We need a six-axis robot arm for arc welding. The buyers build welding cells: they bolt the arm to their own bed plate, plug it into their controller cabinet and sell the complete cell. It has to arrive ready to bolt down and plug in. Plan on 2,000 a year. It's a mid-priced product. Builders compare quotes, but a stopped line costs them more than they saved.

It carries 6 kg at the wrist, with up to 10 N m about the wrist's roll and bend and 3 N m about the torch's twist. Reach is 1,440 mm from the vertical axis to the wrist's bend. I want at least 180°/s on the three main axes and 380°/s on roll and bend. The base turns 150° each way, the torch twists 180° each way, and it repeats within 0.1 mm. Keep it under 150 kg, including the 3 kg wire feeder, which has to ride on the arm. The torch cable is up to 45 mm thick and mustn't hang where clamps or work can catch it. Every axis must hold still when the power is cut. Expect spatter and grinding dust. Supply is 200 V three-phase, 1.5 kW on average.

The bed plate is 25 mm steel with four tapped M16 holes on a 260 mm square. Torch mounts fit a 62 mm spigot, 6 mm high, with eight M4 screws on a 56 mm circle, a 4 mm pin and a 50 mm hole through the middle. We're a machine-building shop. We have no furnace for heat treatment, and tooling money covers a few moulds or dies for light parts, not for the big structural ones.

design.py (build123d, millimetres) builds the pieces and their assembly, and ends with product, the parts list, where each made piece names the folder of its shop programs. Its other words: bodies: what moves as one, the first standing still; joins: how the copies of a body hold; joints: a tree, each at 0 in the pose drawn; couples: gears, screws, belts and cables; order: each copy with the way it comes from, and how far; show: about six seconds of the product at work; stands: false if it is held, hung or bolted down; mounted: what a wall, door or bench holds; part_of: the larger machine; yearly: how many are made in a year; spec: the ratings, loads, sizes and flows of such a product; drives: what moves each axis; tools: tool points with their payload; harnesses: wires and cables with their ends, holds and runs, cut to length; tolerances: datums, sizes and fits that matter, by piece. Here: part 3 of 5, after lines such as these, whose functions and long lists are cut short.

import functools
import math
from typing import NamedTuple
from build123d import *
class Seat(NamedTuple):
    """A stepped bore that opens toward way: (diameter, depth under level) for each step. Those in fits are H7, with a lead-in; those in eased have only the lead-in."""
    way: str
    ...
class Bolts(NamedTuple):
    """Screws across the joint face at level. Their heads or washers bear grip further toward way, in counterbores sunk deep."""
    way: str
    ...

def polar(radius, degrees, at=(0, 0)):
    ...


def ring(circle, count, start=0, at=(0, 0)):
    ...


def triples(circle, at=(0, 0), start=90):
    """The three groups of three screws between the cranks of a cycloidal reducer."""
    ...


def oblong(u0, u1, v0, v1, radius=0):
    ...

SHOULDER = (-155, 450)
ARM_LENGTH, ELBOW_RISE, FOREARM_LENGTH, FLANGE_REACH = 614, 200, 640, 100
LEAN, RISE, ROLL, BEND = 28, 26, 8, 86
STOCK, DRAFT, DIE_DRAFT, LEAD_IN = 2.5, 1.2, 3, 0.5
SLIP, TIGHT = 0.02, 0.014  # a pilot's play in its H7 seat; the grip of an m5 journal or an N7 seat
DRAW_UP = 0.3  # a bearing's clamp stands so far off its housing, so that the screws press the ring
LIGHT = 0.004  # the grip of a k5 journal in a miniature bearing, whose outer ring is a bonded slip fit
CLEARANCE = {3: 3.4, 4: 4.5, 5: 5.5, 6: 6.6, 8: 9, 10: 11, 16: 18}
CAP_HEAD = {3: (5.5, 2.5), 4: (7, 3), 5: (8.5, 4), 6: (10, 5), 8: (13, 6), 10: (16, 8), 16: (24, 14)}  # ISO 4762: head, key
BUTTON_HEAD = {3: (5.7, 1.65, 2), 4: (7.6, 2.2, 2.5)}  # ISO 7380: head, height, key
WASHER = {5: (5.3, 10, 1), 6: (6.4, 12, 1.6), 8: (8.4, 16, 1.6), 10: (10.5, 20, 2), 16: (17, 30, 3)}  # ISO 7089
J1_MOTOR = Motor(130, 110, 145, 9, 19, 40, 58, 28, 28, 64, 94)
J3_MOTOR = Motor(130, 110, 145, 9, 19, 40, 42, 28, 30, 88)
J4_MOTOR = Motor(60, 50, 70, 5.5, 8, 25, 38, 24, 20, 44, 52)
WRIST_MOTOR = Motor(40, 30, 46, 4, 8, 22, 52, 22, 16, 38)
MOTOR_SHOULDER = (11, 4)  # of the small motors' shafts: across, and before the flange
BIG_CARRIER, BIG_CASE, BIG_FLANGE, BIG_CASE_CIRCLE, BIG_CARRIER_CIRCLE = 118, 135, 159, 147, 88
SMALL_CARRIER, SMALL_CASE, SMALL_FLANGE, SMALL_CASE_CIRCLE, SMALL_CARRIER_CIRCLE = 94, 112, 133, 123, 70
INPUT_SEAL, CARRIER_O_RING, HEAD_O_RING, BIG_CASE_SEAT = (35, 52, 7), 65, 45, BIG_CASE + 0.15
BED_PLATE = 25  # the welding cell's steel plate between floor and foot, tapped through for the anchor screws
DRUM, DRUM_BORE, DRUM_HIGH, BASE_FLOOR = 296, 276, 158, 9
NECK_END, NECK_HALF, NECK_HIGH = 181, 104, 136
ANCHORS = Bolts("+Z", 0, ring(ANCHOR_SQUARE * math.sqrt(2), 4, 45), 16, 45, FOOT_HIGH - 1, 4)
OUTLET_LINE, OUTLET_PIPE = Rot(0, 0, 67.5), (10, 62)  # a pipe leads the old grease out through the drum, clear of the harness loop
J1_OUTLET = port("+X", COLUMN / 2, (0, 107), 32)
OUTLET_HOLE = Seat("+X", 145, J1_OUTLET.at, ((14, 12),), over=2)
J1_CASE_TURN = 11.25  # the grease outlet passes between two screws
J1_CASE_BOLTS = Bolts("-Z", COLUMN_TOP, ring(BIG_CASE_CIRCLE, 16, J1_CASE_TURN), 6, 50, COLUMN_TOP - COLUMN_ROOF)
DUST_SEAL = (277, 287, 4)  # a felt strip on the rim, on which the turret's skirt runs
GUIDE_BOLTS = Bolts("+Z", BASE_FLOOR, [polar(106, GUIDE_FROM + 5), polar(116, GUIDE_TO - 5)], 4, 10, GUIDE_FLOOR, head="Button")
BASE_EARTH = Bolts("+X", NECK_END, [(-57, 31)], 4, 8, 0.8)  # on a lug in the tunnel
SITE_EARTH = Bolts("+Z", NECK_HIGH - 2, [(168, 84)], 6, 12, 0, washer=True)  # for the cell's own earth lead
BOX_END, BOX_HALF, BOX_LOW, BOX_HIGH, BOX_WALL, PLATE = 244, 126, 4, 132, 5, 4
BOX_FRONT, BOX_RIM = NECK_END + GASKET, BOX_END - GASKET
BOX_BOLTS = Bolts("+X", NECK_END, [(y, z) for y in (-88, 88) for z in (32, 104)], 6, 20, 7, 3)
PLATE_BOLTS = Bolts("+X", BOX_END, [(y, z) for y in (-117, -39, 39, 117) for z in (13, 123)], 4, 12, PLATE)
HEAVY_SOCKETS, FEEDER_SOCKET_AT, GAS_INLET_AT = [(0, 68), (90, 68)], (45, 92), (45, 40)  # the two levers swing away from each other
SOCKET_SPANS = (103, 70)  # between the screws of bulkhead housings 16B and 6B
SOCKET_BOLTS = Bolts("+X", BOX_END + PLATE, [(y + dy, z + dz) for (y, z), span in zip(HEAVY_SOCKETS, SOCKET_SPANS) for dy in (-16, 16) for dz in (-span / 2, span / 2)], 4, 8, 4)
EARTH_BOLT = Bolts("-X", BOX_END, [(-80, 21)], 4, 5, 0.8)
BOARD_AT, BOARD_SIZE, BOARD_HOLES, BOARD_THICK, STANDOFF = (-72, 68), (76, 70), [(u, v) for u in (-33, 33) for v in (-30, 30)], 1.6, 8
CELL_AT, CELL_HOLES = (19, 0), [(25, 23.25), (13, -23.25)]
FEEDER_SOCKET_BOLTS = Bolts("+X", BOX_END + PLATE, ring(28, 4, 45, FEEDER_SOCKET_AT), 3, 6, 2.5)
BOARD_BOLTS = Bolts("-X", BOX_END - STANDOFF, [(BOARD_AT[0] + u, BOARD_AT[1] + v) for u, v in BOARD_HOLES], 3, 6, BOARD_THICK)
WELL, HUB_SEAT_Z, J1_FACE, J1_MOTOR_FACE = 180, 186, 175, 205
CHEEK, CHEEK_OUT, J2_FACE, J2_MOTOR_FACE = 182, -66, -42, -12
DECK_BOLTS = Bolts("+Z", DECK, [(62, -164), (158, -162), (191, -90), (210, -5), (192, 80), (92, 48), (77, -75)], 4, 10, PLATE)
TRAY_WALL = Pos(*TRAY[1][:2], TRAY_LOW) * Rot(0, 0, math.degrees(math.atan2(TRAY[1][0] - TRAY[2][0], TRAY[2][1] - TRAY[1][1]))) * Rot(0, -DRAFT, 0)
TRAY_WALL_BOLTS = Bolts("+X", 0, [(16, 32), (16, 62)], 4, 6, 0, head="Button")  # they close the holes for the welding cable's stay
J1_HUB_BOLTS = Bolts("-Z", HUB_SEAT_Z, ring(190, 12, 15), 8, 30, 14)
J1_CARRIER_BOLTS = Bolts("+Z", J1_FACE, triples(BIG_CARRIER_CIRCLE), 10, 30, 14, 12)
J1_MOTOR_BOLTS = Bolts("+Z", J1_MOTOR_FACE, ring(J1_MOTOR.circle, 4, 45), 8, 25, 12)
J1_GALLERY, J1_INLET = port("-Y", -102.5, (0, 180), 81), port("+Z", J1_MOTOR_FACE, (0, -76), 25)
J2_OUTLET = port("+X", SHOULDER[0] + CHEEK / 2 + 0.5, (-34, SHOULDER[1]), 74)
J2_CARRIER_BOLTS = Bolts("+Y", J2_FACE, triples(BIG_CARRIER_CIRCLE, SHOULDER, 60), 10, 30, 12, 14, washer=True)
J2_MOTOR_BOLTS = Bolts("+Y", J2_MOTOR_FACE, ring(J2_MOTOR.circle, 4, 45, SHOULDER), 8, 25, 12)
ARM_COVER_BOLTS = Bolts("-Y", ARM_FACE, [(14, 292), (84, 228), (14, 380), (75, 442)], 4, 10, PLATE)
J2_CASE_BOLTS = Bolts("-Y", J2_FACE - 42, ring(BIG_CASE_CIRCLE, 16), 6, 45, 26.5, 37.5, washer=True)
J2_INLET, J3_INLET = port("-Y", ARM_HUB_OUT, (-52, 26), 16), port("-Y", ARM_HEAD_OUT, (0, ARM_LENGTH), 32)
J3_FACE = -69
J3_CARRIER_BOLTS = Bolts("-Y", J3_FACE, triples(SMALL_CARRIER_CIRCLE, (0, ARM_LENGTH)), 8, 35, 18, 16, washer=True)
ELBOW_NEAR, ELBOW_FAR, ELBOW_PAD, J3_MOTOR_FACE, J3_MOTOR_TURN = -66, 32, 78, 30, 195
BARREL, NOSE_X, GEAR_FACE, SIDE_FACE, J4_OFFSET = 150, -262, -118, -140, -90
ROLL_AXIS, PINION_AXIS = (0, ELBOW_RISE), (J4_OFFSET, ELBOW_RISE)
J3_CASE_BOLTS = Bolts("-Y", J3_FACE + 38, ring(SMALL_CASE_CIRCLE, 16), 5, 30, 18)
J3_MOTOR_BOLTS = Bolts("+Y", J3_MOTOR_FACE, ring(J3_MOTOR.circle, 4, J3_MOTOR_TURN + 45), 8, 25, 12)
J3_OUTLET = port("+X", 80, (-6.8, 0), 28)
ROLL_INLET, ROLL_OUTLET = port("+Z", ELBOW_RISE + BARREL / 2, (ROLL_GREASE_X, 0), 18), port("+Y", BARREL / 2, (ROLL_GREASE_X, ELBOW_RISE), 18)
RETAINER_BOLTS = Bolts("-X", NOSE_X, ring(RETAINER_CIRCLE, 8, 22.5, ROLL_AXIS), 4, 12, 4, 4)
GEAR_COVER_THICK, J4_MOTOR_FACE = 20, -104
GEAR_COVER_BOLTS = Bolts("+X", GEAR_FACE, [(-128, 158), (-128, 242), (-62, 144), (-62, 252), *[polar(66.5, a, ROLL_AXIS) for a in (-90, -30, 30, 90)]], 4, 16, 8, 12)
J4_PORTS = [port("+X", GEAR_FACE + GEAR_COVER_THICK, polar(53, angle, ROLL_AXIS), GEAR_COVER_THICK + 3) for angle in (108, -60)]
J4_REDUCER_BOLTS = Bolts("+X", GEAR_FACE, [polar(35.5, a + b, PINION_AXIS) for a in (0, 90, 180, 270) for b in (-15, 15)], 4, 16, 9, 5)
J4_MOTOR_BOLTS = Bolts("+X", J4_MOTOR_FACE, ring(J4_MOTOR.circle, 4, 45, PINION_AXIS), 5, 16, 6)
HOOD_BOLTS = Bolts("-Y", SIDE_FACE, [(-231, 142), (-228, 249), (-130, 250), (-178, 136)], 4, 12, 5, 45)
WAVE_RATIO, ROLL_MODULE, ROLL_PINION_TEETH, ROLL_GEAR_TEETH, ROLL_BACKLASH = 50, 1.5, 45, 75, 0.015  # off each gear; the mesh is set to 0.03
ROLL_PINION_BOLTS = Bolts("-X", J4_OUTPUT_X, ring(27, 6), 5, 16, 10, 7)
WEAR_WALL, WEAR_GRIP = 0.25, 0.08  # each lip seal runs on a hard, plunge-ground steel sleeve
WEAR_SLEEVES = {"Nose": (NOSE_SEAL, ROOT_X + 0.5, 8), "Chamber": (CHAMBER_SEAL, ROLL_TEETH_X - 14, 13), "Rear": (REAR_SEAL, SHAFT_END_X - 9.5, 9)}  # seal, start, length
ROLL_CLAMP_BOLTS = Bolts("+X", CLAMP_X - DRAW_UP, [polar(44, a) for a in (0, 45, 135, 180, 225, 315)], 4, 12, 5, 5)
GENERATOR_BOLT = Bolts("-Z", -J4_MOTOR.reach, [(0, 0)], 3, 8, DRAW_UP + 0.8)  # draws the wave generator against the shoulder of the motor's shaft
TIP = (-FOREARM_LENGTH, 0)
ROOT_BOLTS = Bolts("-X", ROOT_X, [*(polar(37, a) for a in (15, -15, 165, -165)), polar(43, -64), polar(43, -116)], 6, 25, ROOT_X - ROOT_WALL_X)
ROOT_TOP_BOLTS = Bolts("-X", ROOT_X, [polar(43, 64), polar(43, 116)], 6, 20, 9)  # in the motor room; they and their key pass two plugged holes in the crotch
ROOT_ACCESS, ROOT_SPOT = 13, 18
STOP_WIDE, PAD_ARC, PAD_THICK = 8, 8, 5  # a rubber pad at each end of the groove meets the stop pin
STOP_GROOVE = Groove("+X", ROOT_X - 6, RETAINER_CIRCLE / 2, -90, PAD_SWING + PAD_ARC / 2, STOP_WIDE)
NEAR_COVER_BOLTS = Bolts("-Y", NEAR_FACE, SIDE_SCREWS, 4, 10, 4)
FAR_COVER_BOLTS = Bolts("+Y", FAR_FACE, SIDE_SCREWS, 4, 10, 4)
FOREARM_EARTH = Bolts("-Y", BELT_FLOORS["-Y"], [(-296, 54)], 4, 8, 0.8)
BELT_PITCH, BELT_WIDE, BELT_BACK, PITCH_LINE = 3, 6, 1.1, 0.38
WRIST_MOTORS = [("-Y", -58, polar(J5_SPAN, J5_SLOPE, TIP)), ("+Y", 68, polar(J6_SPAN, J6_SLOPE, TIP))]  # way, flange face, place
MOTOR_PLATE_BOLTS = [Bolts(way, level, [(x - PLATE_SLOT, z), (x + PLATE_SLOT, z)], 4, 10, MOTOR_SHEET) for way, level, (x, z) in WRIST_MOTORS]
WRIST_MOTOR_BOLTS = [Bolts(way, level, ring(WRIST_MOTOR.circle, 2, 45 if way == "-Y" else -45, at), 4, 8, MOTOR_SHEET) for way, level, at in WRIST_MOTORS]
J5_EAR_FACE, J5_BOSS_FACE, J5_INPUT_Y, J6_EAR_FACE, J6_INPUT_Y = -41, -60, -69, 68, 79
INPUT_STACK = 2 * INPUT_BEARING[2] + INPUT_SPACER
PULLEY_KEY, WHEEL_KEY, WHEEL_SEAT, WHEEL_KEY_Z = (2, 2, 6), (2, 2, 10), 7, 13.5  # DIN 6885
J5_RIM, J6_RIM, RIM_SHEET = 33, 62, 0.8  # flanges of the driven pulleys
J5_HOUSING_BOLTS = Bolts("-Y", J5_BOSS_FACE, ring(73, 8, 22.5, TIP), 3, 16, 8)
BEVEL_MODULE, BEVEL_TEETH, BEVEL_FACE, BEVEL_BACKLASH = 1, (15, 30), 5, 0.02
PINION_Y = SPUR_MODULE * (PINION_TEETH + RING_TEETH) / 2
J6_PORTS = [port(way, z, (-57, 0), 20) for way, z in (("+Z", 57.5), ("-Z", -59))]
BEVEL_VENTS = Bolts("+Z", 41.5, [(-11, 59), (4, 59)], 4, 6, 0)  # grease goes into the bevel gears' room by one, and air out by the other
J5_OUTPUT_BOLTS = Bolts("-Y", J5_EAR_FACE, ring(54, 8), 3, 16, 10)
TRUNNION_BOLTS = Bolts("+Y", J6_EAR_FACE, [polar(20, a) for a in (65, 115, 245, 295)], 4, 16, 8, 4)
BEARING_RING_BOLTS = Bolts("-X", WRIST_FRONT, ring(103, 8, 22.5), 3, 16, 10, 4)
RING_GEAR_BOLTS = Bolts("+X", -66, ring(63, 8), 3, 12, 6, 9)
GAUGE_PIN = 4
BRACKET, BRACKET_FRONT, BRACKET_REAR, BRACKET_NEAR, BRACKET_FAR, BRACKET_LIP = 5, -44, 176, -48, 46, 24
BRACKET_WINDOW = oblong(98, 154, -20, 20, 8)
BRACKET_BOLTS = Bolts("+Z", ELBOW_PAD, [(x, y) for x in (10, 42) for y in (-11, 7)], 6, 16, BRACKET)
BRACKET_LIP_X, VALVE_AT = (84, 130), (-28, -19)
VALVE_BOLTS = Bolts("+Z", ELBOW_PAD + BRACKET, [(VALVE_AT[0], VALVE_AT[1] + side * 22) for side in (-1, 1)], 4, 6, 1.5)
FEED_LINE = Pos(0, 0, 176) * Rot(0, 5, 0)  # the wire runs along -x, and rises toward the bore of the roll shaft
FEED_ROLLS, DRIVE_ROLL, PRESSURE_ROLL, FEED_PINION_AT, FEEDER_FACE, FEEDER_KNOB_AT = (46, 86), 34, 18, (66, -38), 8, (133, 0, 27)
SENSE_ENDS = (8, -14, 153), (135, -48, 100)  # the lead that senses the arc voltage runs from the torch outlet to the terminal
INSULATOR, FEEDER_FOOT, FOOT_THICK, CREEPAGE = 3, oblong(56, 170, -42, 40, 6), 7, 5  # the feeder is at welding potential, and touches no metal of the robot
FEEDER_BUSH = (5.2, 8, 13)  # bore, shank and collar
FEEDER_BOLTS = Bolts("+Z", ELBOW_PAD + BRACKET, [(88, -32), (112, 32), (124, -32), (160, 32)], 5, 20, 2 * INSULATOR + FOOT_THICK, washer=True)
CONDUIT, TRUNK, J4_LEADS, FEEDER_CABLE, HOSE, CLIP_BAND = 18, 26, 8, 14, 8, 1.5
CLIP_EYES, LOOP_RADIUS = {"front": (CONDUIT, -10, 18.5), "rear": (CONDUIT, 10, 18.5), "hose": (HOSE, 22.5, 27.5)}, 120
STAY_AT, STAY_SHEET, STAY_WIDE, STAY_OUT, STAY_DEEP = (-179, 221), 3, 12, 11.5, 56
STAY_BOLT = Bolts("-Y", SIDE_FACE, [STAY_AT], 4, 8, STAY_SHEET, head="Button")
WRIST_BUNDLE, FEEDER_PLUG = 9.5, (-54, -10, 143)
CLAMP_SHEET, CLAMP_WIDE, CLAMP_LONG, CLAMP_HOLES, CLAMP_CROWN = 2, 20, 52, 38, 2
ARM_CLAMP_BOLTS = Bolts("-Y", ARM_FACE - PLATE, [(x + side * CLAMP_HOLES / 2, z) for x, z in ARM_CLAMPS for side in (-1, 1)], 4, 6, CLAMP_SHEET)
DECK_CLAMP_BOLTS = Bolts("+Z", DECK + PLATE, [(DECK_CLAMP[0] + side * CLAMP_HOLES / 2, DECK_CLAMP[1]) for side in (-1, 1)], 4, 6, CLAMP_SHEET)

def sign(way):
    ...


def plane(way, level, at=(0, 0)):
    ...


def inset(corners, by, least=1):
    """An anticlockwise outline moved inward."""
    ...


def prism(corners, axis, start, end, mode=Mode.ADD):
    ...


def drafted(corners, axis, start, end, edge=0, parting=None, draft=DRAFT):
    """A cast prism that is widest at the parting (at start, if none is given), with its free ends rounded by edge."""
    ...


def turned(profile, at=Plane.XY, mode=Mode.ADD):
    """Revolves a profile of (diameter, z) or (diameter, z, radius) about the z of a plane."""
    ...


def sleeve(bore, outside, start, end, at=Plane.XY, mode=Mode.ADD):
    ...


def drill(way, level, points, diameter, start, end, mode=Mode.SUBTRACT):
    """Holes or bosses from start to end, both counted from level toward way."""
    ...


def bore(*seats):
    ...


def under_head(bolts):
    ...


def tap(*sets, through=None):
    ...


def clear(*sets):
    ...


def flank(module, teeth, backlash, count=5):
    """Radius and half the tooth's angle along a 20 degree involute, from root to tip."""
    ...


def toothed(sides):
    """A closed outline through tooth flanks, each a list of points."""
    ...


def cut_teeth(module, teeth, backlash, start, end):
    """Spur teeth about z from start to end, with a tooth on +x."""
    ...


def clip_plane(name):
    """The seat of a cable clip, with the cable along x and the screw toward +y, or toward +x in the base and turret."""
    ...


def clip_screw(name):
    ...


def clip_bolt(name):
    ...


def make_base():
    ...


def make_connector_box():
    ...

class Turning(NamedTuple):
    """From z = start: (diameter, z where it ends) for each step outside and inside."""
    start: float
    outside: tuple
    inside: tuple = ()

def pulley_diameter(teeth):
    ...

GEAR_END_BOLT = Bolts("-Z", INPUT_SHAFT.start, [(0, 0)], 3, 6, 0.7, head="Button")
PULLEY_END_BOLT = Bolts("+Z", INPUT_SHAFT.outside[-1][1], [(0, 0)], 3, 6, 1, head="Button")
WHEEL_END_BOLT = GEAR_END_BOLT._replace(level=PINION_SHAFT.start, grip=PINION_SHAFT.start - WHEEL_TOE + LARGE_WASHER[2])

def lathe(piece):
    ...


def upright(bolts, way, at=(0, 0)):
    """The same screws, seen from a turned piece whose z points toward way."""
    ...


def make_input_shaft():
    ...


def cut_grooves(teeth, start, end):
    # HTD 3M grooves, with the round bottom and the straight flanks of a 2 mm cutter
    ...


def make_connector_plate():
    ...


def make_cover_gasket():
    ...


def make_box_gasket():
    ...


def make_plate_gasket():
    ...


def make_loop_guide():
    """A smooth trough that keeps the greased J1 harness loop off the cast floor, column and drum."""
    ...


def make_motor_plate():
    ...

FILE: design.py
def pulley_flange(rim):
    """The end screw clamps the pulley through this disc, which goes on after the belt."""
    with BuildPart() as flange:
        sleeve(CLEARANCE[PULLEY_END_BOLT.size], rim, 0, RIM_SHEET)
    return flange.part


def make_j5_pulley_flange():
    return pulley_flange(J5_RIM)


def make_j6_pulley_flange():
    return pulley_flange(J6_RIM)


def make_roll_stop_pad():
    with BuildPart() as pad:
        with BuildSketch():
            with BuildLine(mode=Mode.PRIVATE):
                track = CenterArc((0, 0), STOP_GROOVE.radius, -PAD_ARC / 2, PAD_ARC)
            SlotArc(track, STOP_WIDE)
        extrude(amount=PAD_THICK, dir=(0, 0, 1))
    return pad.part


def make_feeder_insulator():
    with BuildPart() as plate:
        prism(inset(FEEDER_FOOT, -CREEPAGE), "Z", 0, INSULATOR)
        drill("+Z", 0, FEEDER_BOLTS.points, FEEDER_BUSH[1] + 0.4, 0, INSULATOR)
    return plate.part


def make_cable_clamp():
    """A saddle that presses the feeder cable onto its cover."""
    t, half, end, high = CLAMP_SHEET, FEEDER_CABLE / 2, CLAMP_LONG / 2, FEEDER_CABLE
    side = [(half, high, CLAMP_CROWN), (half, 0, 2 * t), (end, 0, 0), (end, t, 0), (half + t, t, t), (half + t, high + t, CLAMP_CROWN + t)]
    with BuildPart() as clamp:
        prism(side + [(-u, v, r) for u, v, r in side[::-1]], "Y", -CLAMP_WIDE / 2, CLAMP_WIDE / 2)
        drill("+Z", 0, ring(CLAMP_HOLES, 2), CLEARANCE[4], 0, t)
    return clamp.part


def make_harness_stay():
    """The angle that the wrist harness is tied to before its loop."""
    t, out = STAY_SHEET, -STAY_OUT
    with BuildPart() as stay:
        prism([(7, 0, 0), (7, t, 0), (out - t, t, 2 * t), (out - t, -STAY_DEEP, 0), (out, -STAY_DEEP, 0), (out, 0, t)], "Y", -STAY_WIDE / 2, STAY_WIDE / 2)
        drill("+Z", 0, [(0, 0)], CLEARANCE[4], 0, t)
    return stay.part


def make_feeder_bracket():
    t, near = BRACKET, BRACKET_NEAR
    lip = [(near, 0, 0), (near, t, 0), (near - 2 * t - 1, t, 2 * t), (near - 2 * t - 1, t - BRACKET_LIP, 0), (near - t - 1, t - BRACKET_LIP, 0), (near - t - 1, 0, t)]
    with BuildPart() as bracket:
        prism(oblong(BRACKET_FRONT, BRACKET_REAR, near, BRACKET_FAR, 6), "Z", 0, t)
        prism(lip, "X", *BRACKET_LIP_X)
        prism(BRACKET_WINDOW, "Z", 0, t, Mode.SUBTRACT)
        clear(BRACKET_BOLTS._replace(level=0))
        tap(FEEDER_BOLTS._replace(level=t), VALVE_BOLTS._replace(level=t), through=t)
    return bracket.part


def make_battery_board():
    with BuildPart() as board:
        with BuildSketch():
            Rectangle(*BOARD_SIZE)
            with Locations(*BOARD_HOLES):
                Circle(1.6, mode=Mode.SUBTRACT)
            with Locations(*CELL_HOLES):
                Circle(1.3, mode=Mode.SUBTRACT)
        extrude(amount=BOARD_THICK)
    return board.part


# ---------------------------------------------------------------- Bought units
def motor_case(m, start, end):
    """The frame of a motor: round and ribbed on the large ones, octagonal on the small."""
    half = m.flange / 2
    if m.flange > 100:
        sleeve(0, m.flange - 10, start, end)
        rib = Solid.make_box(8, 5, end - start, Plane((half - 9, -2.5, start)))
        add([rib.rotate(Axis.Z, side + step) for side in (0, 90, 180, 270) for step in (-24, -12, 0, 12, 24)])
    else:
        cut = half * 0.42
        prism([(u, v, 2) for u, v in ((half, -cut), (half, cut), (cut, half), (-cut, half), (-half, cut), (-half, -cut), (-cut, -half), (cut, -half))], "Z", start, end)


def motor_sockets(m):
    """Mouths of the power and the encoder socket, and the way their plugs come out."""
    end = m.stator + m.brake + m.encoder
    if m.flange > 100:
        return (84, 0, m.stator + m.brake / 2), (m.cap / 2 + 12, 0, end - m.encoder / 2), (1, 0, 0)
    if m is J4_MOTOR:
        return (m.waist / 2 + 9, 0, m.stator + 9), (m.cap / 2 + 7, 0, end - m.encoder + 8), (1, 0, 0)
    return (0, 6, end + 4), (0, -6, end + 4), (0, 0, 1)


def make_motor_stator(m):
    neck = max(m.shaft, MOTOR_SHOULDER[0]) + 0.1
    with BuildPart() as stator:
        prism(oblong(-m.flange / 2, m.flange / 2, -m.flange / 2, m.flange / 2, m.flange / 7), "Z", 0, 12 if m.flange > 100 else 6)
        sleeve(0, m.pilot - SLIP, -4 if m.flange > 100 else -2.5, 0)
        motor_case(m, 1, m.stator)
        turned([(0, -5), (neck, -5), (neck, 7.9), (0.55 * m.flange + 1, 7.9), (0.55 * m.flange + 1, m.stator - 3.9),
                (m.shaft + 0.1, m.stator - 3.9), (m.shaft + 0.1, m.stator), (0, m.stator)], mode=Mode.SUBTRACT)
        drill("+Z", 0, ring(m.circle, 4, 45), m.hole, 0, 12 if m.flange > 100 else 6)
    return stator.part


def make_motor_rotor(m):
    with BuildPart() as rotor:
        lathe(Turning(-m.reach, ((m.shaft, 8), (0.55 * m.flange, m.stator - 4), (m.shaft, m.stator + m.brake + 6))))
        if m.flange > 100:
            prism(oblong(6, m.shaft / 2 + 2.5, -3, 3), "Z", 4 - m.reach, -10)  # key 6 x 6, DIN 6885
            drill("-Z", -m.reach, [(0, 0)], 6, -16, 0)
        else:
            prism(oblong(m.shaft / 2 - 0.5, m.shaft, -4, 4), "Z", -m.reach, -MOTOR_SHOULDER[1], Mode.SUBTRACT)
            sleeve(0, MOTOR_SHOULDER[0], -MOTOR_SHOULDER[1], 8)
        if m is J4_MOTOR:
            drill("-Z", -m.reach, [(0, 0)], GENERATOR_BOLT.size, -9, 0)
    return rotor.part


def make_motor_brake(m):
    with BuildPart() as brake:
        if m.waist:
            turned([(0, m.stator), (m.waist, m.stator), (m.waist - 1, m.stator + m.brake, 2), (0, m.stator + m.brake)])
        else:
            motor_case(m, m.stator, m.stator + m.brake)
        sleeve(0, m.shaft + 0.1, m.stator, m.stator + m.brake, mode=Mode.SUBTRACT)
        if m.flange > 100:
            x, _, z = motor_sockets(m)[0]
            prism(oblong(-17, 17, z - 13, z + 13, 3), "X", 40, x - 12)
            drill("+X", x, [(0, z)], 17 if m is J3_MOTOR else 23, -12, 0, Mode.ADD)
        elif m is J4_MOTOR:
            x, _, z = motor_sockets(m)[0]
            drill("+X", x, [(0, z)], 12, -12, 0, Mode.ADD)
    return brake.part


def make_motor_encoder(m):
    start = m.stator + m.brake
    power, signal, _ = motor_sockets(m)
    with BuildPart() as encoder:
        if m.flange > 100:
            turned([(0, start), (m.cap, start), (m.cap - 6, start + m.encoder, 6), (0, start + m.encoder)])
            drill("+X", signal[0], [signal[1:]], 12, -18, 0, Mode.ADD)
        else:
            turned([(0, start), (m.cap, start), (m.cap - 2, start + m.encoder, 2), (0, start + m.encoder)])
            if m is J4_MOTOR:
                drill("+X", signal[0], [signal[1:]], 8, -12, 0, Mode.ADD)
            else:
                prism(oblong(-7.5, 7.5, -10, 11.5, 1), "Z", start + m.encoder, power[2])
        sleeve(0, m.shaft + 0.1, start, start + 7, mode=Mode.SUBTRACT)
    return encoder.part


def make_large_reducer_case():
    with BuildPart() as case:
        lathe(Turning(-62, ((BIG_CASE - SLIP, -42), (BIG_FLANGE, -22), (BIG_CASE, -4)), ((8, -59), (BIG_CARRIER + 0.1, -52), (BIG_CARRIER + 8.1, -14), (BIG_CARRIER + 0.1, -4))))
        sleeve(BIG_CASE - SLIP, BIG_CASE + 5.2, -42, -40.5, mode=Mode.SUBTRACT)
        drill("+Z", -42, ring(BIG_CASE_CIRCLE, 16), 6, 0, 20)
    return case.part


def make_large_reducer_carrier():
    with BuildPart() as carrier:
        lathe(Turning(-58, ((BIG_CARRIER - SLIP, -51.95), (BIG_CARRIER + 8, -14.05), (BIG_CARRIER - SLIP, 0)), ((24, -22), (37, 0))))
        sleeve(CARRIER_O_RING - 1, CARRIER_O_RING + 4.2, -1.5, 0, mode=Mode.SUBTRACT)
        drill("+Z", 0, triples(BIG_CARRIER_CIRCLE), 10, -19, 0)
    return carrier.part


def make_small_reducer_case():
    with BuildPart() as case:
        lathe(Turning(4, ((SMALL_CASE, 20), (SMALL_FLANGE, 38), (SMALL_CASE - SLIP, 59)), ((SMALL_CARRIER + 0.1, 13), (SMALL_CARRIER + 8.1, 50), (SMALL_CARRIER + 0.1, 59))))
        sleeve(SMALL_CASE - SLIP, SMALL_CASE + 4, 36.85, 38, mode=Mode.SUBTRACT)
        drill("+Z", 20, ring(SMALL_CASE_CIRCLE, 16), CLEARANCE[5], 0, 18)
    return case.part


def make_small_reducer_carrier():
    with BuildPart() as carrier:
        lathe(Turning(0, ((SMALL_CARRIER - SLIP, 13.05), (SMALL_CARRIER + 8, 49.95), (SMALL_CARRIER - SLIP, 62))))
        bore(Seat("+Z", 62, (0, 0), ((37, 15), (24, 53), (8, 63))))
        sleeve(HEAD_O_RING - 1, HEAD_O_RING + 4.2, 0, 1.5, mode=Mode.SUBTRACT)
        drill("+Z", 0, triples(SMALL_CARRIER_CIRCLE), 8, 0, 18)
    return carrier.part


INPUT_GEAR_BOLT = Bolts("-Z", -J1_MOTOR.reach, [(0, 0)], 6, 40, 28, 20)


def make_input_gear():
    """The input gear that is sold with a cycloidal reducer, in its motor's coordinates."""
    with BuildPart() as gear:
        lathe(Turning(-88, ((23, -50), (INPUT_SEAL[0], -5))))
        sleeve(0, J1_MOTOR.shaft + SLIP, -J1_MOTOR.reach, 0, mode=Mode.SUBTRACT)
        prism(oblong(0, J1_MOTOR.shaft / 2 + 2.8, -3, 3), "Z", 2 - J1_MOTOR.reach, 0, Mode.SUBTRACT)
        clear(INPUT_GEAR_BOLT)
        cut_teeth(1.25, 16, 0.05, -88, -68)
    return gear.part


def make_roll_reducer_case():
    with BuildPart() as case:
        lathe(Turning(-3, ((J4_MOTOR.pilot - SLIP, 0), (79, 10), (72, 32)), ((44.1, 22), (56.1, 30), (44.1, 32))))
        drill("+Z", 0, upright(J4_REDUCER_BOLTS, "-X", PINION_AXIS).points, 4, 0, 9)
    return case.part


def make_roll_flexspline():
    with BuildPart() as cup:
        lathe(Turning(0, ((44, 22.05), (56, 29.95), (44, 34)), ((43, 20), (10, 34))))
        drill("+Z", 34, ROLL_PINION_BOLTS.points, 5, -8, 0)
    return cup.part


def flatted_bore(diameter, start, end):
    with BuildSketch(Plane.XY.offset(start), mode=Mode.PRIVATE) as hole:
        Circle((diameter + SLIP) / 2)
        with Locations((diameter / 2 + 0.51, 0)):
            Rectangle(2, diameter, mode=Mode.SUBTRACT)
    extrude(hole.sketch, end - start, mode=Mode.SUBTRACT)


def make_roll_wave_generator():
    with BuildPart() as generator:
        start, end = (GEAR_FACE - J4_MOTOR_FACE + z for z in (MOTOR_SHOULDER[1], J4_MOTOR.reach + DRAW_UP))
        lathe(Turning(start, ((18, 1), (42.9, 9), (18, end))))
        flatted_bore(J4_MOTOR.shaft, start, end)
    return generator.part


def make_bend_flexspline():
    """The hat of the flat strain wave unit with the outer race of its crossed roller bearing."""
    with BuildPart() as hat:
        lathe(Turning(1, ((80, 19),), ((64.1, 4), (68.1, 9), (64.1, 15), (62, 19))))
        drill("+Z", 19, ring(73, 8, 22.5), 3, -9.5, 0)
    return hat.part


def make_bend_circular_spline():
    with BuildPart() as spline:
        lathe(Turning(-1.8, ((44 - SLIP, 0), (64, 4.05), (68, 8.95), (64, 14)), ((36, 3), (43, 14))))
        clear(upright(J5_OUTPUT_BOLTS, "-Y")._replace(level=0, sunk=4))
    return spline.part

def make_bend_wave_generator():
    with BuildPart() as generator:
        lathe(Turning(-20.9, ((42.9, -14.5), (9.6, -INPUT_STACK))))
        sleeve(9.6, 26, -17, -14, mode=Mode.SUBTRACT)
        flatted_bore(6, -21, -INPUT_STACK)
        sleeve(0, 6 + SLIP, -INPUT_STACK - 0.5, -INPUT_STACK, mode=Mode.SUBTRACT)
    return generator.part


def make_bevel_gear(teeth, mate, toe, hub, end, keyed=False):
    """One of a lapped pair of straight bevel gears, with the apex of its cones at the origin."""
    angle, cone = math.atan2(teeth, mate), BEVEL_MODULE * math.hypot(teeth, mate) / 2
    back_teeth, inner = teeth / math.cos(angle), 1 - BEVEL_FACE / cone

    def heel(height):
        return cone * math.sin(angle) + height * math.cos(angle), cone * math.cos(angle) - height * math.sin(angle)

    def section(z):
        curve = [(heel(radius - BEVEL_MODULE * back_teeth / 2), half / math.cos(angle)) for radius, half in flank(BEVEL_MODULE, back_teeth, BEVEL_BACKLASH)]
        return toothed([[Vector(*polar(r * z / h, 360 * k / teeth + hand * math.degrees(half)), z) for (r, h), half in curve[::-hand]] for k in range(teeth) for hand in (-1, 1)])

    (tip, tip_z), (root, root_z) = heel(1.2 * BEVEL_MODULE), heel(-2 * BEVEL_MODULE)
    with BuildPart() as gear:
        turned([(0, toe), (2 * root * inner, toe), (2 * tip * inner, tip_z * inner), (2 * tip, tip_z), (2 * root, root_z), (0, root_z)])
        add(Solid.make_loft([section(tip_z * inner - 0.5), section(root_z + 0.5)], ruled=True), mode=Mode.INTERSECT)
        sleeve(0, hub, root_z - 0.5, end)
        if keyed:
            sleeve(0, WHEEL_SEAT + SLIP, 0, end, mode=Mode.SUBTRACT)
            prism(oblong(0, WHEEL_SEAT / 2 + 1, -1, 1), "Z", 0, end, Mode.SUBTRACT)
        else:
            flatted_bore(6 + LIGHT, 0, end)
    return gear.part


def make_motor_pulley(teeth):
    rim = math.ceil(pulley_diameter(teeth) + 4)
    with BuildPart() as pulley:
        sleeve(0, pulley_diameter(teeth), -21, -14)
        cut_grooves(teeth, -21, -14)
        for diameter, start, end in ((rim, -22, -21), (rim, -14, -13), (16, -13, -6)):
            sleeve(0, diameter, start, end)
        sleeve(0, WRIST_MOTOR.shaft + SLIP, -22, -6, mode=Mode.SUBTRACT)
        drill("+X", 0, [(0, -9.5)], 3, 0, 9)
    return pulley.part


def make_belt(teeth, motor_teeth, span):
    """The belt's back round its driven pulley at the origin."""
    large, small = pulley_diameter(teeth) / 2, pulley_diameter(motor_teeth) / 2
    touch = math.degrees(math.acos((large - small) / span))

    def loop(out):
        a, b, c = (polar(large + out, angle) for angle in (touch, 180, -touch))
        d, e, f = (polar(small + out, angle, (span, 0)) for angle in (-touch, 0, touch))
        return Wire([Edge.make_three_point_arc(a, b, c), Edge.make_line(c, d), Edge.make_three_point_arc(d, e, f), Edge.make_line(f, a)])

    with BuildPart() as belt:
        extrude(Face(loop(BELT_BACK), [loop(0)]), BELT_WIDE, dir=(0, 0, 1))
    return belt.part


def make_wear_sleeve(name):
    (seat, *_), start, length = WEAR_SLEEVES[name]
    with BuildPart() as track:
        sleeve(seat - WEAR_GRIP, seat + 2 * WEAR_WALL, start, start + length)
    return track.part


def make_roll_seal(inside, outside, width):
    return make_ring(inside + 2 * WEAR_WALL, outside, width)


def make_ring(inside, outside, width):
    """A washer, lip seal or retaining ring."""
    with BuildPart() as part:
        sleeve(inside, outside, 0, width)
    return part.part


def make_circlip(inside, outside, width):
    """Drawn without its lugs"""
    with BuildPart() as clip:
        sleeve(inside, outside, 0, width)
        prism(oblong(-outside, 0, -3, 3), "Z", 0, width, Mode.SUBTRACT)
    return clip.part


def make_inner_ring(inside, outside, width):
    land = inside + 0.32 * (outside - inside)
    with BuildPart() as part:
        lathe(Turning(0, ((land, width),), ((inside, width),)))
        sleeve(land - 0.8, land + 1, 0.3 * width, 0.7 * width, mode=Mode.SUBTRACT)
    return part.part


def make_outer_ring(inside, outside, width, grease_groove=False):
    """A bearing's outer ring, with its shields and rolling elements set back from its faces."""
    race, shield = inside + 0.32 * (outside - inside) + 0.06, outside - 0.32 * (outside - inside)
    with BuildPart() as part:
        lathe(Turning(0, ((outside, width),), ((shield, width),)))
        sleeve(race, shield + 1.2, 0.5, width - 0.5)
        sleeve(race - 0.8, shield, 0.3 * width + 0.03, 0.7 * width - 0.03)
        if grease_groove:
            sleeve(outside - 1, outside + 1, width / 2 - 0.75, width / 2 + 0.75, mode=Mode.SUBTRACT)
    return part.part


def make_o_ring(inside, cord):
    with BuildPart() as part:
        Torus((inside + cord) / 2, cord / 2)
    return part.part


def make_key(width, height, length):
    with BuildPart() as key:
        with BuildSketch():
            SlotOverall(length - 0.1, width, rotation=90)
        extrude(amount=height)
    return key.part


def make_pin(diameter, length, relieved=False):
    with BuildPart() as pin:
        lathe(Turning(0, ((diameter, length),)))
        if relieved:
            for side in (-1, 1):
                prism([(side * u, v, 0) for u, v in ((0.4, -2.6), (4, -2.6), (4, 2.6), (0.4, 2.6), (1.8, 0))], "Z", length / 2, length, Mode.SUBTRACT)
    return pin.part


def make_core_plug(diameter):
    """DIN 443 cup plug."""
    diameter += 0.08  # sold 0.25 oversize, and drawn as it sits after its wall has yielded
    with BuildPart() as plug:
        turned([(0, 0), (diameter, 0, 1.5), (diameter, 7), (diameter - 2, 7), (diameter - 2, 1, 0.5), (0, 1)])
    return plug.part


def make_sealing_cap(diameter):
    """A steel cup in a rubber skin, drawn as it sits."""
    with BuildPart() as cap:
        turned([(0, 7), (diameter, 7, 1), (diameter, 0), (diameter - 3, 0), (diameter - 3, 5.5), (0, 5.5)])
    return cap.part


def make_insulating_bush():
    hole, shank, collar = FEEDER_BUSH
    with BuildPart() as bush:
        lathe(Turning(0.5 - FOOT_THICK - INSULATOR, ((shank, 0), (collar, INSULATOR)), ((hole, INSULATOR),)))
    return bush.part


def make_filler_plug():
    """DIN 908 M8 x 1."""
    with BuildPart() as plug:
        lathe(Turning(-8, ((8, 0), (12, 4))))
        hexagon_socket(4, 4, 4)
    return plug.part


def make_grease_plug():
    """DIN 906 M8 x 1, drawn without its taper"""
    with BuildPart() as plug:
        lathe(Turning(-8, ((8, 0),)))
        hexagon_socket(4, 0, 4)
    return plug.part


def make_grease_nipple():
    """DIN 71412 A M8 x 1, drawn without its ball"""
    with BuildPart() as nipple:
        turned([(0, -5.5), (8, -5.5), (8, 1), (6.5, 3), (4.5, 5.5), (6.5, 7.5), (4, 9.5), (0, 9.5)])
        prism([(*at, 0) for at in ring(10.4, 6)], "Z", 0, 3)
    return nipple.part


def make_grease_pipe():
    across, long = OUTLET_PIPE
    with BuildPart() as pipe:
        lathe(Turning(-8, ((8, 1), (across, long))))
        prism([(*at, 0) for at in ring(13.9, 6)], "Z", long - 6, long)
        bore(Seat("+Z", long, (0, 0), ((8, 10), (5, long + 9))))
    return pipe.part


def blanking_plug(hole, head):
    with BuildPart() as plug:
        turned([(0, -5), (hole, -5, 1), (hole, 0), (head, 0), (head, 1.5, 1), (0, 1.5)])
    return plug.part


def make_access_plug():
    return blanking_plug(ROOT_ACCESS, ROOT_SPOT - 1)


def make_gauge_plug():
    """It shuts the J5 gauge pin's hole, which leads from the belt room into the open"""
    return blanking_plug(GAUGE_PIN, GAUGE_PIN + 3)


def make_grommet(inside, outside, length, lip=3):
    with BuildPart() as grommet:
        turned([(inside, -length), (outside, -length), (outside, 0), (outside + 2 * lip, 0), (outside + 2 * lip, 2, 0.8), (inside, 2, 0.8)])
    return grommet.part


def hexagon_socket(key, top, deep):
    prism([(*at, 0) for at in ring(key / math.cos(math.pi / 6), 6)], "Z", top - deep, top, Mode.SUBTRACT)


@functools.cache
def make_screw(head, size, length):
    with BuildPart() as screw:
        if head == "Cap":
            across, key = CAP_HEAD[size]
            lathe(Turning(-length, ((size, 0), (across, size))))
            hexagon_socket(key, size, 0.55 * size)
        elif head == "Button":
            across, high, key = BUTTON_HEAD[size]
            turned([(0, -length), (size, -length), (size, 0), (across, 0), (across, 0.3), (0.65 * across, high, 1), (0, high)])
            hexagon_socket(key, high, 0.6 * high)
        else:
            lathe(Turning(-length, ((size, 0),)))
            hexagon_socket(size / 2, 0, 0.4 * size)
    return screw.part


def make_trunk_clip():
    x, y = clip_screw("base")
    with BuildPart() as clip:
        sleeve(TRUNK, TRUNK + 2 * CLIP_BAND - 0.2, -8, 8, plane("+X", 0, (0, TRUNK / 2 + CLIP_BAND)))
        prism(oblong(-8, x + 6, -6, 6, 2), "Z", 0, CLIP_BAND - 0.1)
        drill("+Z", 0, [(x, y)], 10, 0, CLIP_BAND, Mode.ADD)
        drill("+Z", 0, [(x, y)], CLEARANCE[4], 0, CLIP_BAND)
    return clip.part


def make_lead_clip():
    """A P-clip for the J4 motor's two cables."""
    x, y = clip_screw("J4 leads")
    with BuildPart() as clip:
        sleeve(J4_LEADS, J4_LEADS + 2 * CLIP_BAND - 0.2, -4, 4, plane("+X", 0, (0, J4_LEADS / 2 + CLIP_BAND + 0.1)))
        prism(oblong(-4.5, 4.5, -1, y + 4.5, 2), "Z", 0, CLIP_BAND)
        drill("+Z", 0, [(x, y)], CLEARANCE[4], 0, CLIP_BAND)
    return clip.part


def make_conduit_clip():
    """A clip for both conduits and the gas hose."""
    x, y = clip_screw("tray")
    with BuildPart() as clip:
        prism(oblong(-8, x + 6, -6, y + 5, 3), "Z", 0, CLIP_BAND)
        prism(oblong(-7, 4, -5, 5), "Z", CLIP_BAND, 18)
        for diameter, *at in CLIP_EYES.values():
            sleeve(0, diameter + 2 * CLIP_BAND + 0.2, -7, 4, plane("+X", 0, at))
        for diameter, *at in CLIP_EYES.values():
            sleeve(0, diameter + 0.1, -7, 4, plane("+X", 0, at), Mode.SUBTRACT)
        drill("+Z", 0, [(x, y)], CLEARANCE[4], 0, CLIP_BAND)
    return clip.part


def make_heavy_socket(span):
    """A bulkhead housing with its lever toward +x; its contacts are drawn alike"""
    half = span / 2
    with BuildPart() as socket:
        prism(oblong(-21.5, 21.5, -half - 5, half + 5, 4), "Z", 0, 4)
        prism(oblong(-20, 20, 6 - half, half - 6, 5), "Z", 4, 28)
        prism(oblong(-17, 17, 13 - half, half - 13, 3), "Z", -8, 0)
        prism(oblong(-17, 17, 9 - half, half - 9, 3), "Z", 18, 28, Mode.SUBTRACT)
        drill("+Z", 18, [(6 * u - 9, (half - 15) * v / 4) for u in range(4) for v in range(-4, 5)], 1.6, 0, 7, Mode.ADD)
        for side in (-1, 1):
            prism([(-5, 10, 3), (5, 10, 3), (24, 32, 3), (16, 38, 3)], "Y", side * (half - 6), side * (half - 4))
        drill("+Y", 0, [(19, 33)], 6, 5 - half, half - 5, Mode.ADD)
        drill("+Z", 0, [(u, v) for u in (-16, 16) for v in (-half, half)], CLEARANCE[4], 0, 4)
    return socket.part


def make_feeder_socket():
    with BuildPart() as socket:
        prism(oblong(-13, 13, -13, 13, 3), "Z", 0, 2.5)
        turned([(0, -8), (19.6, -8), (19.6, 1), (22, 1), (22, 20), (19, 20), (19, 8), (0, 8)])
        drill("+Z", 0, ring(28, 4, 45), CLEARANCE[3], 0, 2.5)
    return socket.part


def make_gas_inlet():
    with BuildPart() as inlet:
        prism([(*at, 0) for at in ring(19.6, 6)], "Z", 0, 6)
        turned([(0, -10), (8.5, -10), (8.5, -5), (10, -5), (10, 1), (14, 1), (14, 20), (0, 20)])
        sleeve(0, 6, -10, 20, mode=Mode.SUBTRACT)
    return inlet.part


def make_gas_valve():
    with BuildPart() as valve:
        prism(oblong(-14, 14, -27, 27, 3), "Z", 0, 1.5)
        prism(oblong(-17, 17, -15, 15, 4), "Z", 1.5, 24)
        turned([(0, 24), (26, 24), (26, 44, 3), (0, 44)])
        drill("+X", 0, [(0, 14)], 13, -30, 26, Mode.ADD)
        drill("+X", 0, [(0, 14)], 5, -30, 26)
        drill("+Z", 0, ring(44, 2, 90), CLEARANCE[4], 0, 1.5)
    return valve.part


def make_feeder_frame():
    foot, face, wire = ELBOW_PAD + BRACKET + INSULATOR, FEEDER_FACE, plane("+X", 0)
    with BuildPart() as case:
        add(drafted([(18, -56, 26), (138, -56, 8), (138, 8, 4), (18, 8, 4)], "Y", face + 12, -10, 2, draft=DIE_DRAFT))
        prism([(26, -50, 18), (106, -50, 12), (106, 12, 0), (26, 12, 0)], "Y", -12, face, Mode.SUBTRACT)  # bay of the rolls
        for low, high in ((-50, -33), (-29, -12)):  # pockets between the ribs
            prism(oblong(111, 132, low, high, 4), "Y", -12, face, Mode.SUBTRACT)
        prism([(FEED_PINION_AT[0] + u, z, 1) for u, z in ((0, -13), (8, -2), (8, 3), (-8, 3), (-8, -2))], "Y", -7, face)  # wire guide
        drill("-Y", face, [(x, -DRIVE_ROLL / 2) for x in FEED_ROLLS] + [FEED_PINION_AT], 10, -1, face + 6, Mode.ADD)
        prism(oblong(18, 32, 4, 21, 6), "Y", face, face + 10)  # hinge of the pressure arm
        turned([(0, 8), (26, 8, 2), (28, 24), (0, 24)], wire)  # bosses of the torch outlet and the wire inlet
        turned([(0, 108), (22, 108, 3), (22, 140, 2), (0, 140)], wire)
        drill("+Z", FEEDER_KNOB_AT[2], [FEEDER_KNOB_AT[:2]], 6, -20, 0, Mode.ADD)
        sleeve(0, 3, 0, 150, wire, Mode.SUBTRACT)
    with BuildPart() as frame:
        add(FEED_LINE * case.part)
        prism(FEEDER_FOOT, "Z", foot, foot + FOOT_THICK)
        prism([(60, foot + 1, 0), (132, foot + 1, 0), (126, 112, 0), (46, 119, 0)], "Y", 2, face + 10)
        for x, top in ((62, 117), (102, 113)):  # gussets
            prism([(-22, foot + 1, 0), (3, foot + 1, 0), (3, top, 0), (-7, top, 0)], "X", x, x + 5)
        x, y, z = FEEDER_PLUG  # control socket
        add(drafted(oblong(x - 12, 26, z - 11, z + 11, 10), "Y", y + 19, y + 5, 2, draft=DIE_DRAFT))
        drill("+Y", y, [(x, z)], 17, 0, 5, Mode.ADD)
        x, y, z = SENSE_ENDS[0]
        prism(oblong(x - 8, x + 14, z - 8, z + 8, 5), "Y", y, 0)
        drill("+Z", foot, FEEDER_BOLTS.points, FEEDER_BUSH[1] + 0.4, 0, FOOT_THICK)
    return frame.part


def make_feeder_arm():
    """The hinged arm in which both pressure rolls run; the knob presses its forked end down."""
    x = FEEDER_KNOB_AT[0]
    with BuildPart() as arm:
        prism([(19, 14.5, 2), (30, 14.5, 3), (36, 5, 4), (100, 5, 4), (106, 12, 3), (x + 8, 12, 2), (x + 8, FEEDER_KNOB_AT[2], 2), (96, FEEDER_KNOB_AT[2], 30), (60, 22, 30), (19, 22, 4)], "Y", -11, FEEDER_FACE)
        prism(oblong(108, 126, 16, 23, 3), "Y", -12, -7, Mode.SUBTRACT)
        prism(oblong(56, 76, 9, 18, 3), "Y", -12, -8, Mode.SUBTRACT)
        prism(oblong(x - 3.5, x + 20, -3.5, 3.5, 3), "Z", 0, 30, Mode.SUBTRACT)
        axles = [(x, PRESSURE_ROLL / 2) for x in FEED_ROLLS]
        drill("+Y", 0, axles, PRESSURE_ROLL + 2, -6.5, 6.5)
        drill("+Y", 0, axles, 7, -13, 7, Mode.ADD)
        drill("+Y", 0, [(25, 18)], 6, -13, 0, Mode.ADD)
    return arm.part


def make_feeder_terminal():
    """The shrouded socket for the welding current."""
    foot = ELBOW_PAD + BRACKET + INSULATOR + FOOT_THICK
    with BuildPart() as terminal:
        add(drafted(oblong(SENSE_ENDS[1][0], 169, -60, 0, 5), "Z", foot, foot + 13, 2))
        turned([(0, 0), (34, 0), (34, 15, 3), (24, 15), (24, 19, 1), (13, 19), (13, 4), (0, 4)], plane("-Y", BRACKET_NEAR - 4, (151, foot - 10)))
    return terminal.part


def make_feeder_outlet():
    with BuildPart() as outlet:
        prism([(*at, 0) for at in ring(27.7, 6)], "Z", -3, 8)
        sleeve(0, 16, -11, -3)
        sleeve(0, 3, -11, 8, mode=Mode.SUBTRACT)
    return outlet.part


def make_feeder_inlet():
    with BuildPart() as inlet:
        turned([(3, 140), (18, 140), (17, 158, 4), (3, 158)])
    return inlet.part


def make_feeder_motor():
    with BuildPart() as motor:
        turned([(0, 0), (64, 0), (64, 18, 3), (52, 18), (52, 110, 6), (0, 110)], plane("+Y", FEEDER_FACE + 12, FEED_PINION_AT))
    return motor.part


def feed_gear(teeth):
    with BuildPart() as gear:
        sleeve(10, teeth + 2, 0, FEEDER_FACE - 4)
        cut_teeth(1, teeth, 0.1, 0, FEEDER_FACE - 4)
    return gear.part


def make_feeder_rolls():
    wheel, pinion = feed_gear(36), feed_gear(18)
    with BuildPart() as rolls:
        for x in FEED_ROLLS:
            drive = plane("-Y", 0, (x, -DRIVE_ROLL / 2))
            turned([(10, -4), (DRIVE_ROLL - 1, -4), (DRIVE_ROLL - 1, -1), (DRIVE_ROLL - 3, 0), (DRIVE_ROLL - 1, 1), (DRIVE_ROLL - 1, 6), (10, 6)], drive)
            add(wheel.moved(drive.offset(-FEEDER_FACE).location))
            sleeve(7, PRESSURE_ROLL - 1, -3, 6, plane("-Y", 0, (x, PRESSURE_ROLL / 2)))
        add(pinion.moved(plane("-Y", FEEDER_FACE, FEED_PINION_AT).location))
    return rolls.part


def make_feeder_roll_cap():
    """The fluted thumb screw that holds a drive roll."""
    with BuildPart() as cap:
        turned([(0, 0), (24, 0), (23, 7, 2), (0, 7)])
        drill("+Z", 0, ring(27, 8), 6, 2, 8)
    return cap.part


def make_feeder_knob():
    with BuildPart() as knob:
        turned([(0, 0), (14, 0), (14, 6), (18, 8, 2), (20, 36, 4), (0, 36)])
    return knob.part


# ---------------------------------------------------------------- Placing
def spot(frame, way, level, at=(0, 0), turn=0):
    return frame * plane(way, level, at).location * Rot(0, 0, turn)


BED = Pos(0, 0, BED_PLATE)
ARM = BED * Pos(SHOULDER[0], 0, SHOULDER[1]) * Rot(0, LEAN, 0)
ELBOW = ARM * Pos(0, 0, ARM_LENGTH) * Rot(0, RISE - LEAN, 0)
FORE = ELBOW * Pos(0, *ROLL_AXIS) * Rot(-ROLL, 0, 0)
PINION = ELBOW * Pos(0, *PINION_AXIS) * Rot(ROLL * ROLL_GEAR_TEETH / ROLL_PINION_TEETH, 0, 0)
WRIST = FORE * Pos(-FOREARM_LENGTH, 0, 0) * Rot(0, -BEND, 0)
ROLL_LINE, TOOL_LINE, BEVEL_LINE = spot(FORE, "+X", 0), spot(WRIST, "-X", 0), spot(WRIST, "-X", 0, (PINION_Y, 0))
BARREL_LINE, FEED = spot(ELBOW, "+X", 0, ROLL_AXIS), ELBOW * FEED_LINE
J5_INPUT, J6_INPUT = spot(FORE, "-Y", J5_INPUT_Y, TIP), spot(WRIST, "+Y", J6_INPUT_Y)
MOTORS = [spot(BED, "+Z", J1_MOTOR_FACE, turn=90), spot(BED, "+Y", J2_MOTOR_FACE, SHOULDER), spot(ELBOW, "+Y", J3_MOTOR_FACE, turn=-J3_MOTOR_TURN),
          spot(ELBOW, "+X", J4_MOTOR_FACE, PINION_AXIS, 180), *[spot(FORE, way, level, at) * Rot(180, 0, 0) for way, level, at in WRIST_MOTORS]]
CASES = [spot(BED, "+Z", J1_FACE, turn=J1_CASE_TURN), spot(ARM, "+Y", J2_FACE), spot(ELBOW, "+Y", J3_FACE)]
CARRIERS = [spot(BED, "+Z", J1_FACE), spot(BED, "+Y", J2_FACE, SHOULDER, 210), spot(ARM, "+Y", J3_FACE, (0, ARM_LENGTH), 180)]
CLIP_LINKS = {"base": ("base", BED), "turret": ("turret", BED), "tray": ("turret", BED), "arm low": ("lower arm", ARM), "arm high": ("lower arm", ARM),
              "elbow": ("elbow", ELBOW), "J4 leads": ("elbow", ELBOW)}
CLIP_PLACES = {name: frame * clip_plane(name).location for name, (_, frame) in CLIP_LINKS.items()}
SCREWS = {  # name: body, frame, screws
    "J1 case": ("base", BED, J1_CASE_BOLTS), "box": ("base", BED, BOX_BOLTS), "plate": ("base", BED, PLATE_BOLTS), "sockets": ("base", BED, SOCKET_BOLTS),
    "feeder socket": ("base", BED, FEEDER_SOCKET_BOLTS), "earth": ("base", BED, EARTH_BOLT), "board": ("base", BED, BOARD_BOLTS),
    "J1 hub": ("turret", BED, J1_HUB_BOLTS), "J1 carrier": ("turret", BED, J1_CARRIER_BOLTS), "J1 motor": ("turret", BED, J1_MOTOR_BOLTS),
    "J2 carrier": ("turret", BED, J2_CARRIER_BOLTS), "J2 motor": ("turret", BED, J2_MOTOR_BOLTS), "deck": ("turret", BED, DECK_BOLTS),
    "deck clamp": ("turret", BED, DECK_CLAMP_BOLTS), "J2 case": ("lower arm", ARM, J2_CASE_BOLTS),
    "J3 carrier": ("lower arm", ARM, J3_CARRIER_BOLTS), "arm cover": ("lower arm", ARM, ARM_COVER_BOLTS), "arm clamps": ("lower arm", ARM, ARM_CLAMP_BOLTS),
    "J3 case": ("elbow", ELBOW, J3_CASE_BOLTS), "J3 motor": ("elbow", ELBOW, J3_MOTOR_BOLTS), "retainer": ("elbow", ELBOW, RETAINER_BOLTS),
    "gear cover": ("elbow", ELBOW, GEAR_COVER_BOLTS), "J4 reducer": ("elbow", ELBOW, J4_REDUCER_BOLTS), "J4 motor": ("elbow", ELBOW, J4_MOTOR_BOLTS),
    "hood": ("elbow", ELBOW, HOOD_BOLTS), "bracket": ("elbow", ELBOW, BRACKET_BOLTS), "feeder": ("elbow", ELBOW, FEEDER_BOLTS), "valve": ("elbow", ELBOW, VALVE_BOLTS),
    "stay": ("elbow", ELBOW, STAY_BOLT), "roll pinion": ("J4 pinion", PINION, ROLL_PINION_BOLTS), "root": ("forearm", FORE, ROOT_BOLTS), "J5 housing": ("forearm", FORE, J5_HOUSING_BOLTS),
    "near cover": ("forearm", FORE, NEAR_COVER_BOLTS), "far cover": ("forearm", FORE, FAR_COVER_BOLTS),
    "J5 output": ("wrist", WRIST, J5_OUTPUT_BOLTS), "trunnion": ("wrist", WRIST, TRUNNION_BOLTS), "flange housing": ("wrist", WRIST, BEARING_RING_BOLTS),
    "ring gear": ("flange", WRIST, RING_GEAR_BOLTS), "bevel wheel": ("J6 pinion", BEVEL_LINE, WHEEL_END_BOLT), "bevel vents": ("wrist", WRIST, BEVEL_VENTS),
    "generator": ("J4 rotor", MOTORS[3], GENERATOR_BOLT), "roll clamp": ("forearm", FORE, ROLL_CLAMP_BOLTS), "tray wall": ("turret", BED * TRAY_WALL, TRAY_WALL_BOLTS),
    "root top": ("forearm", FORE, ROOT_TOP_BOLTS), "loop guide": ("base", BED, GUIDE_BOLTS),
    "base earth": ("base", BED, BASE_EARTH), "site earth": ("base", BED, SITE_EARTH), "forearm earth": ("forearm", FORE, FOREARM_EARTH),
    **{f"J{n} input gear": (f"J{n} rotor", MOTORS[n - 1], INPUT_GEAR_BOLT) for n in (1, 2, 3)},
    **{f"J{n} motor": ("forearm", FORE, WRIST_MOTOR_BOLTS[n - 5]) for n in (5, 6)},
    **{f"J{n} plate": ("forearm", FORE, MOTOR_PLATE_BOLTS[n - 5]) for n in (5, 6)},
    **{f"J{n} {end}": (f"J{n} input", frame, bolt) for n, frame in ((5, J5_INPUT), (6, J6_INPUT)) for end, bolt in (("gear end", GEAR_END_BOLT), ("pulley end", PULLEY_END_BOLT))},
    **{f"{name} clip": (body, frame, clip_bolt(name)) for name, (body, frame) in CLIP_LINKS.items()},
}
PAINTED_OVER = (J2_CASE_BOLTS, J3_CARRIER_BOLTS, NEAR_COVER_BOLTS, FAR_COVER_BOLTS, ARM_COVER_BOLTS, DECK_BOLTS, TRAY_WALL_BOLTS)
EARTHS = ("earth", "base earth", "forearm earth")
WASHERS = {"J2 carrier": "Hardened washer M10", "J3 carrier": "Hardened washer M8", "J2 case": "Hardened washer M6", "feeder": "Feeder washer", "site earth": "Earth washer"}
PIPE_END = J1_OUTLET._replace(level=J1_OUTLET.level + OUTLET_PIPE[1])
PORTS = [("base", BED * OUTLET_LINE, PIPE_END), *(("turret", BED, seat) for seat in (J1_GALLERY, J1_INLET, J2_OUTLET)), *(("lower arm", ARM, seat) for seat in (J2_INLET, J3_INLET)),
         *(("elbow", ELBOW, seat) for seat in (J3_OUTLET, ROLL_OUTLET, *J4_PORTS)), ("wrist", WRIST, J6_PORTS[1])]


def screw_name(b):
    """The earth screws go in dry, and all others with medium thread lock. Those on the lower arm and the flat covers are painted over."""
    earth = any(b is SCREWS[key][2] for key in (*EARTHS, "site earth"))
    return f"{b.head} screw M{b.size}x{b.length}" + ", thread lock" * (not earth) + ", painted" * (b in PAINTED_OVER)


def screws(name):
    return [spot(frame, b.way, b.level + sign(b.way) * under_head(b), at) * make_screw(b.head, b.size, b.length)
            for _, frame, b in SCREWS.values() if screw_name(b) == name for at in b.points]


def washers(key):
    _, frame, b = SCREWS[key]
    washer = make_ring(*WASHER[b.size])
    return [spot(frame, b.way, b.level + sign(b.way) * b.grip, at) * washer for at in b.points]


if __name__ == "__main__":
    large_case, large_carrier, input_gear = make_large_reducer_case(), make_large_reducer_carrier(), make_input_gear()
    wrist_stator, wrist_rotor = make_motor_stator(WRIST_MOTOR), make_motor_rotor(WRIST_MOTOR)
    wrist_brake, wrist_encoder = make_motor_brake(WRIST_MOTOR), make_motor_encoder(WRIST_MOTOR)
    input_shaft, motor_plate, stop_pad, gasket = make_input_shaft(), make_motor_plate(), make_roll_stop_pad(), make_cover_gasket()
    clamp, trunk_clip, conduit_clip = make_cable_clamp(), make_trunk_clip(), make_conduit_clip()
    grease_plug, inputs = make_grease_plug(), (J5_INPUT, J6_INPUT)
    assembly = Compound(children=[
        BED * make_base(),  # Base-1

        *[BED * Pos(*at, ANCHORS.grip) * make_ring(*WASHER[16]) for at in ANCHORS.points],  # Anchor washer
        *[BED * Pos(*at, ANCHORS.grip + 3) * make_screw("Cap", ANCHORS.size, ANCHORS.length) for at in ANCHORS.points],  # Anchor screw
        BED * make_connector_box(),  # Connector box-1
        BED * make_connector_plate(),  # Connector plate-1
        spot(BED, "+X", NECK_END) * make_box_gasket(),  # Box gasket-1
        spot(BED, "+X", BOX_RIM) * make_plate_gasket(),  # Plate gasket-1
        BED * make_loop_guide(),  # Loop guide-1
        BED * Pos(0, 0, DRUM_HIGH) * make_ring(*DUST_SEAL),  # Dust seal-1
        spot(BED * OUTLET_LINE, *J1_OUTLET[:3]) * make_grease_pipe(),  # Grease pipe-1
        spot(BED * OUTLET_LINE, *OUTLET_HOLE[:3]) * make_grommet(OUTLET_PIPE[0], OUTLET_HOLE.steps[0][0], 7, 2),  # Pipe grommet-1
        spot(BED, "+X", BOX_END + PLATE, HEAVY_SOCKETS[0], 180) * make_heavy_socket(SOCKET_SPANS[0]),  # Power socket-1
        spot(BED, "+X", BOX_END + PLATE, HEAVY_SOCKETS[1]) * make_heavy_socket(SOCKET_SPANS[1]),  # Encoder socket-1
        spot(BED, "+X", BOX_END + PLATE, FEEDER_SOCKET_AT) * make_feeder_socket(),  # Feeder socket-1
        spot(BED, "+X", BOX_END + PLATE, GAS_INLET_AT) * make_gas_inlet(),  # Gas inlet-1
        *[spot(frame, b.way, b.level, b.points[0]) * make_ring(4.3, 8, b.grip) for _, frame, b in map(SCREWS.get, EARTHS)],  # Earth lock washer
        *[spot(BED, "-X", BOX_END + PLATE, at) * make_ring(3, 4.2, PLATE + STANDOFF) for at in BOARD_BOLTS.points],  # Standoff
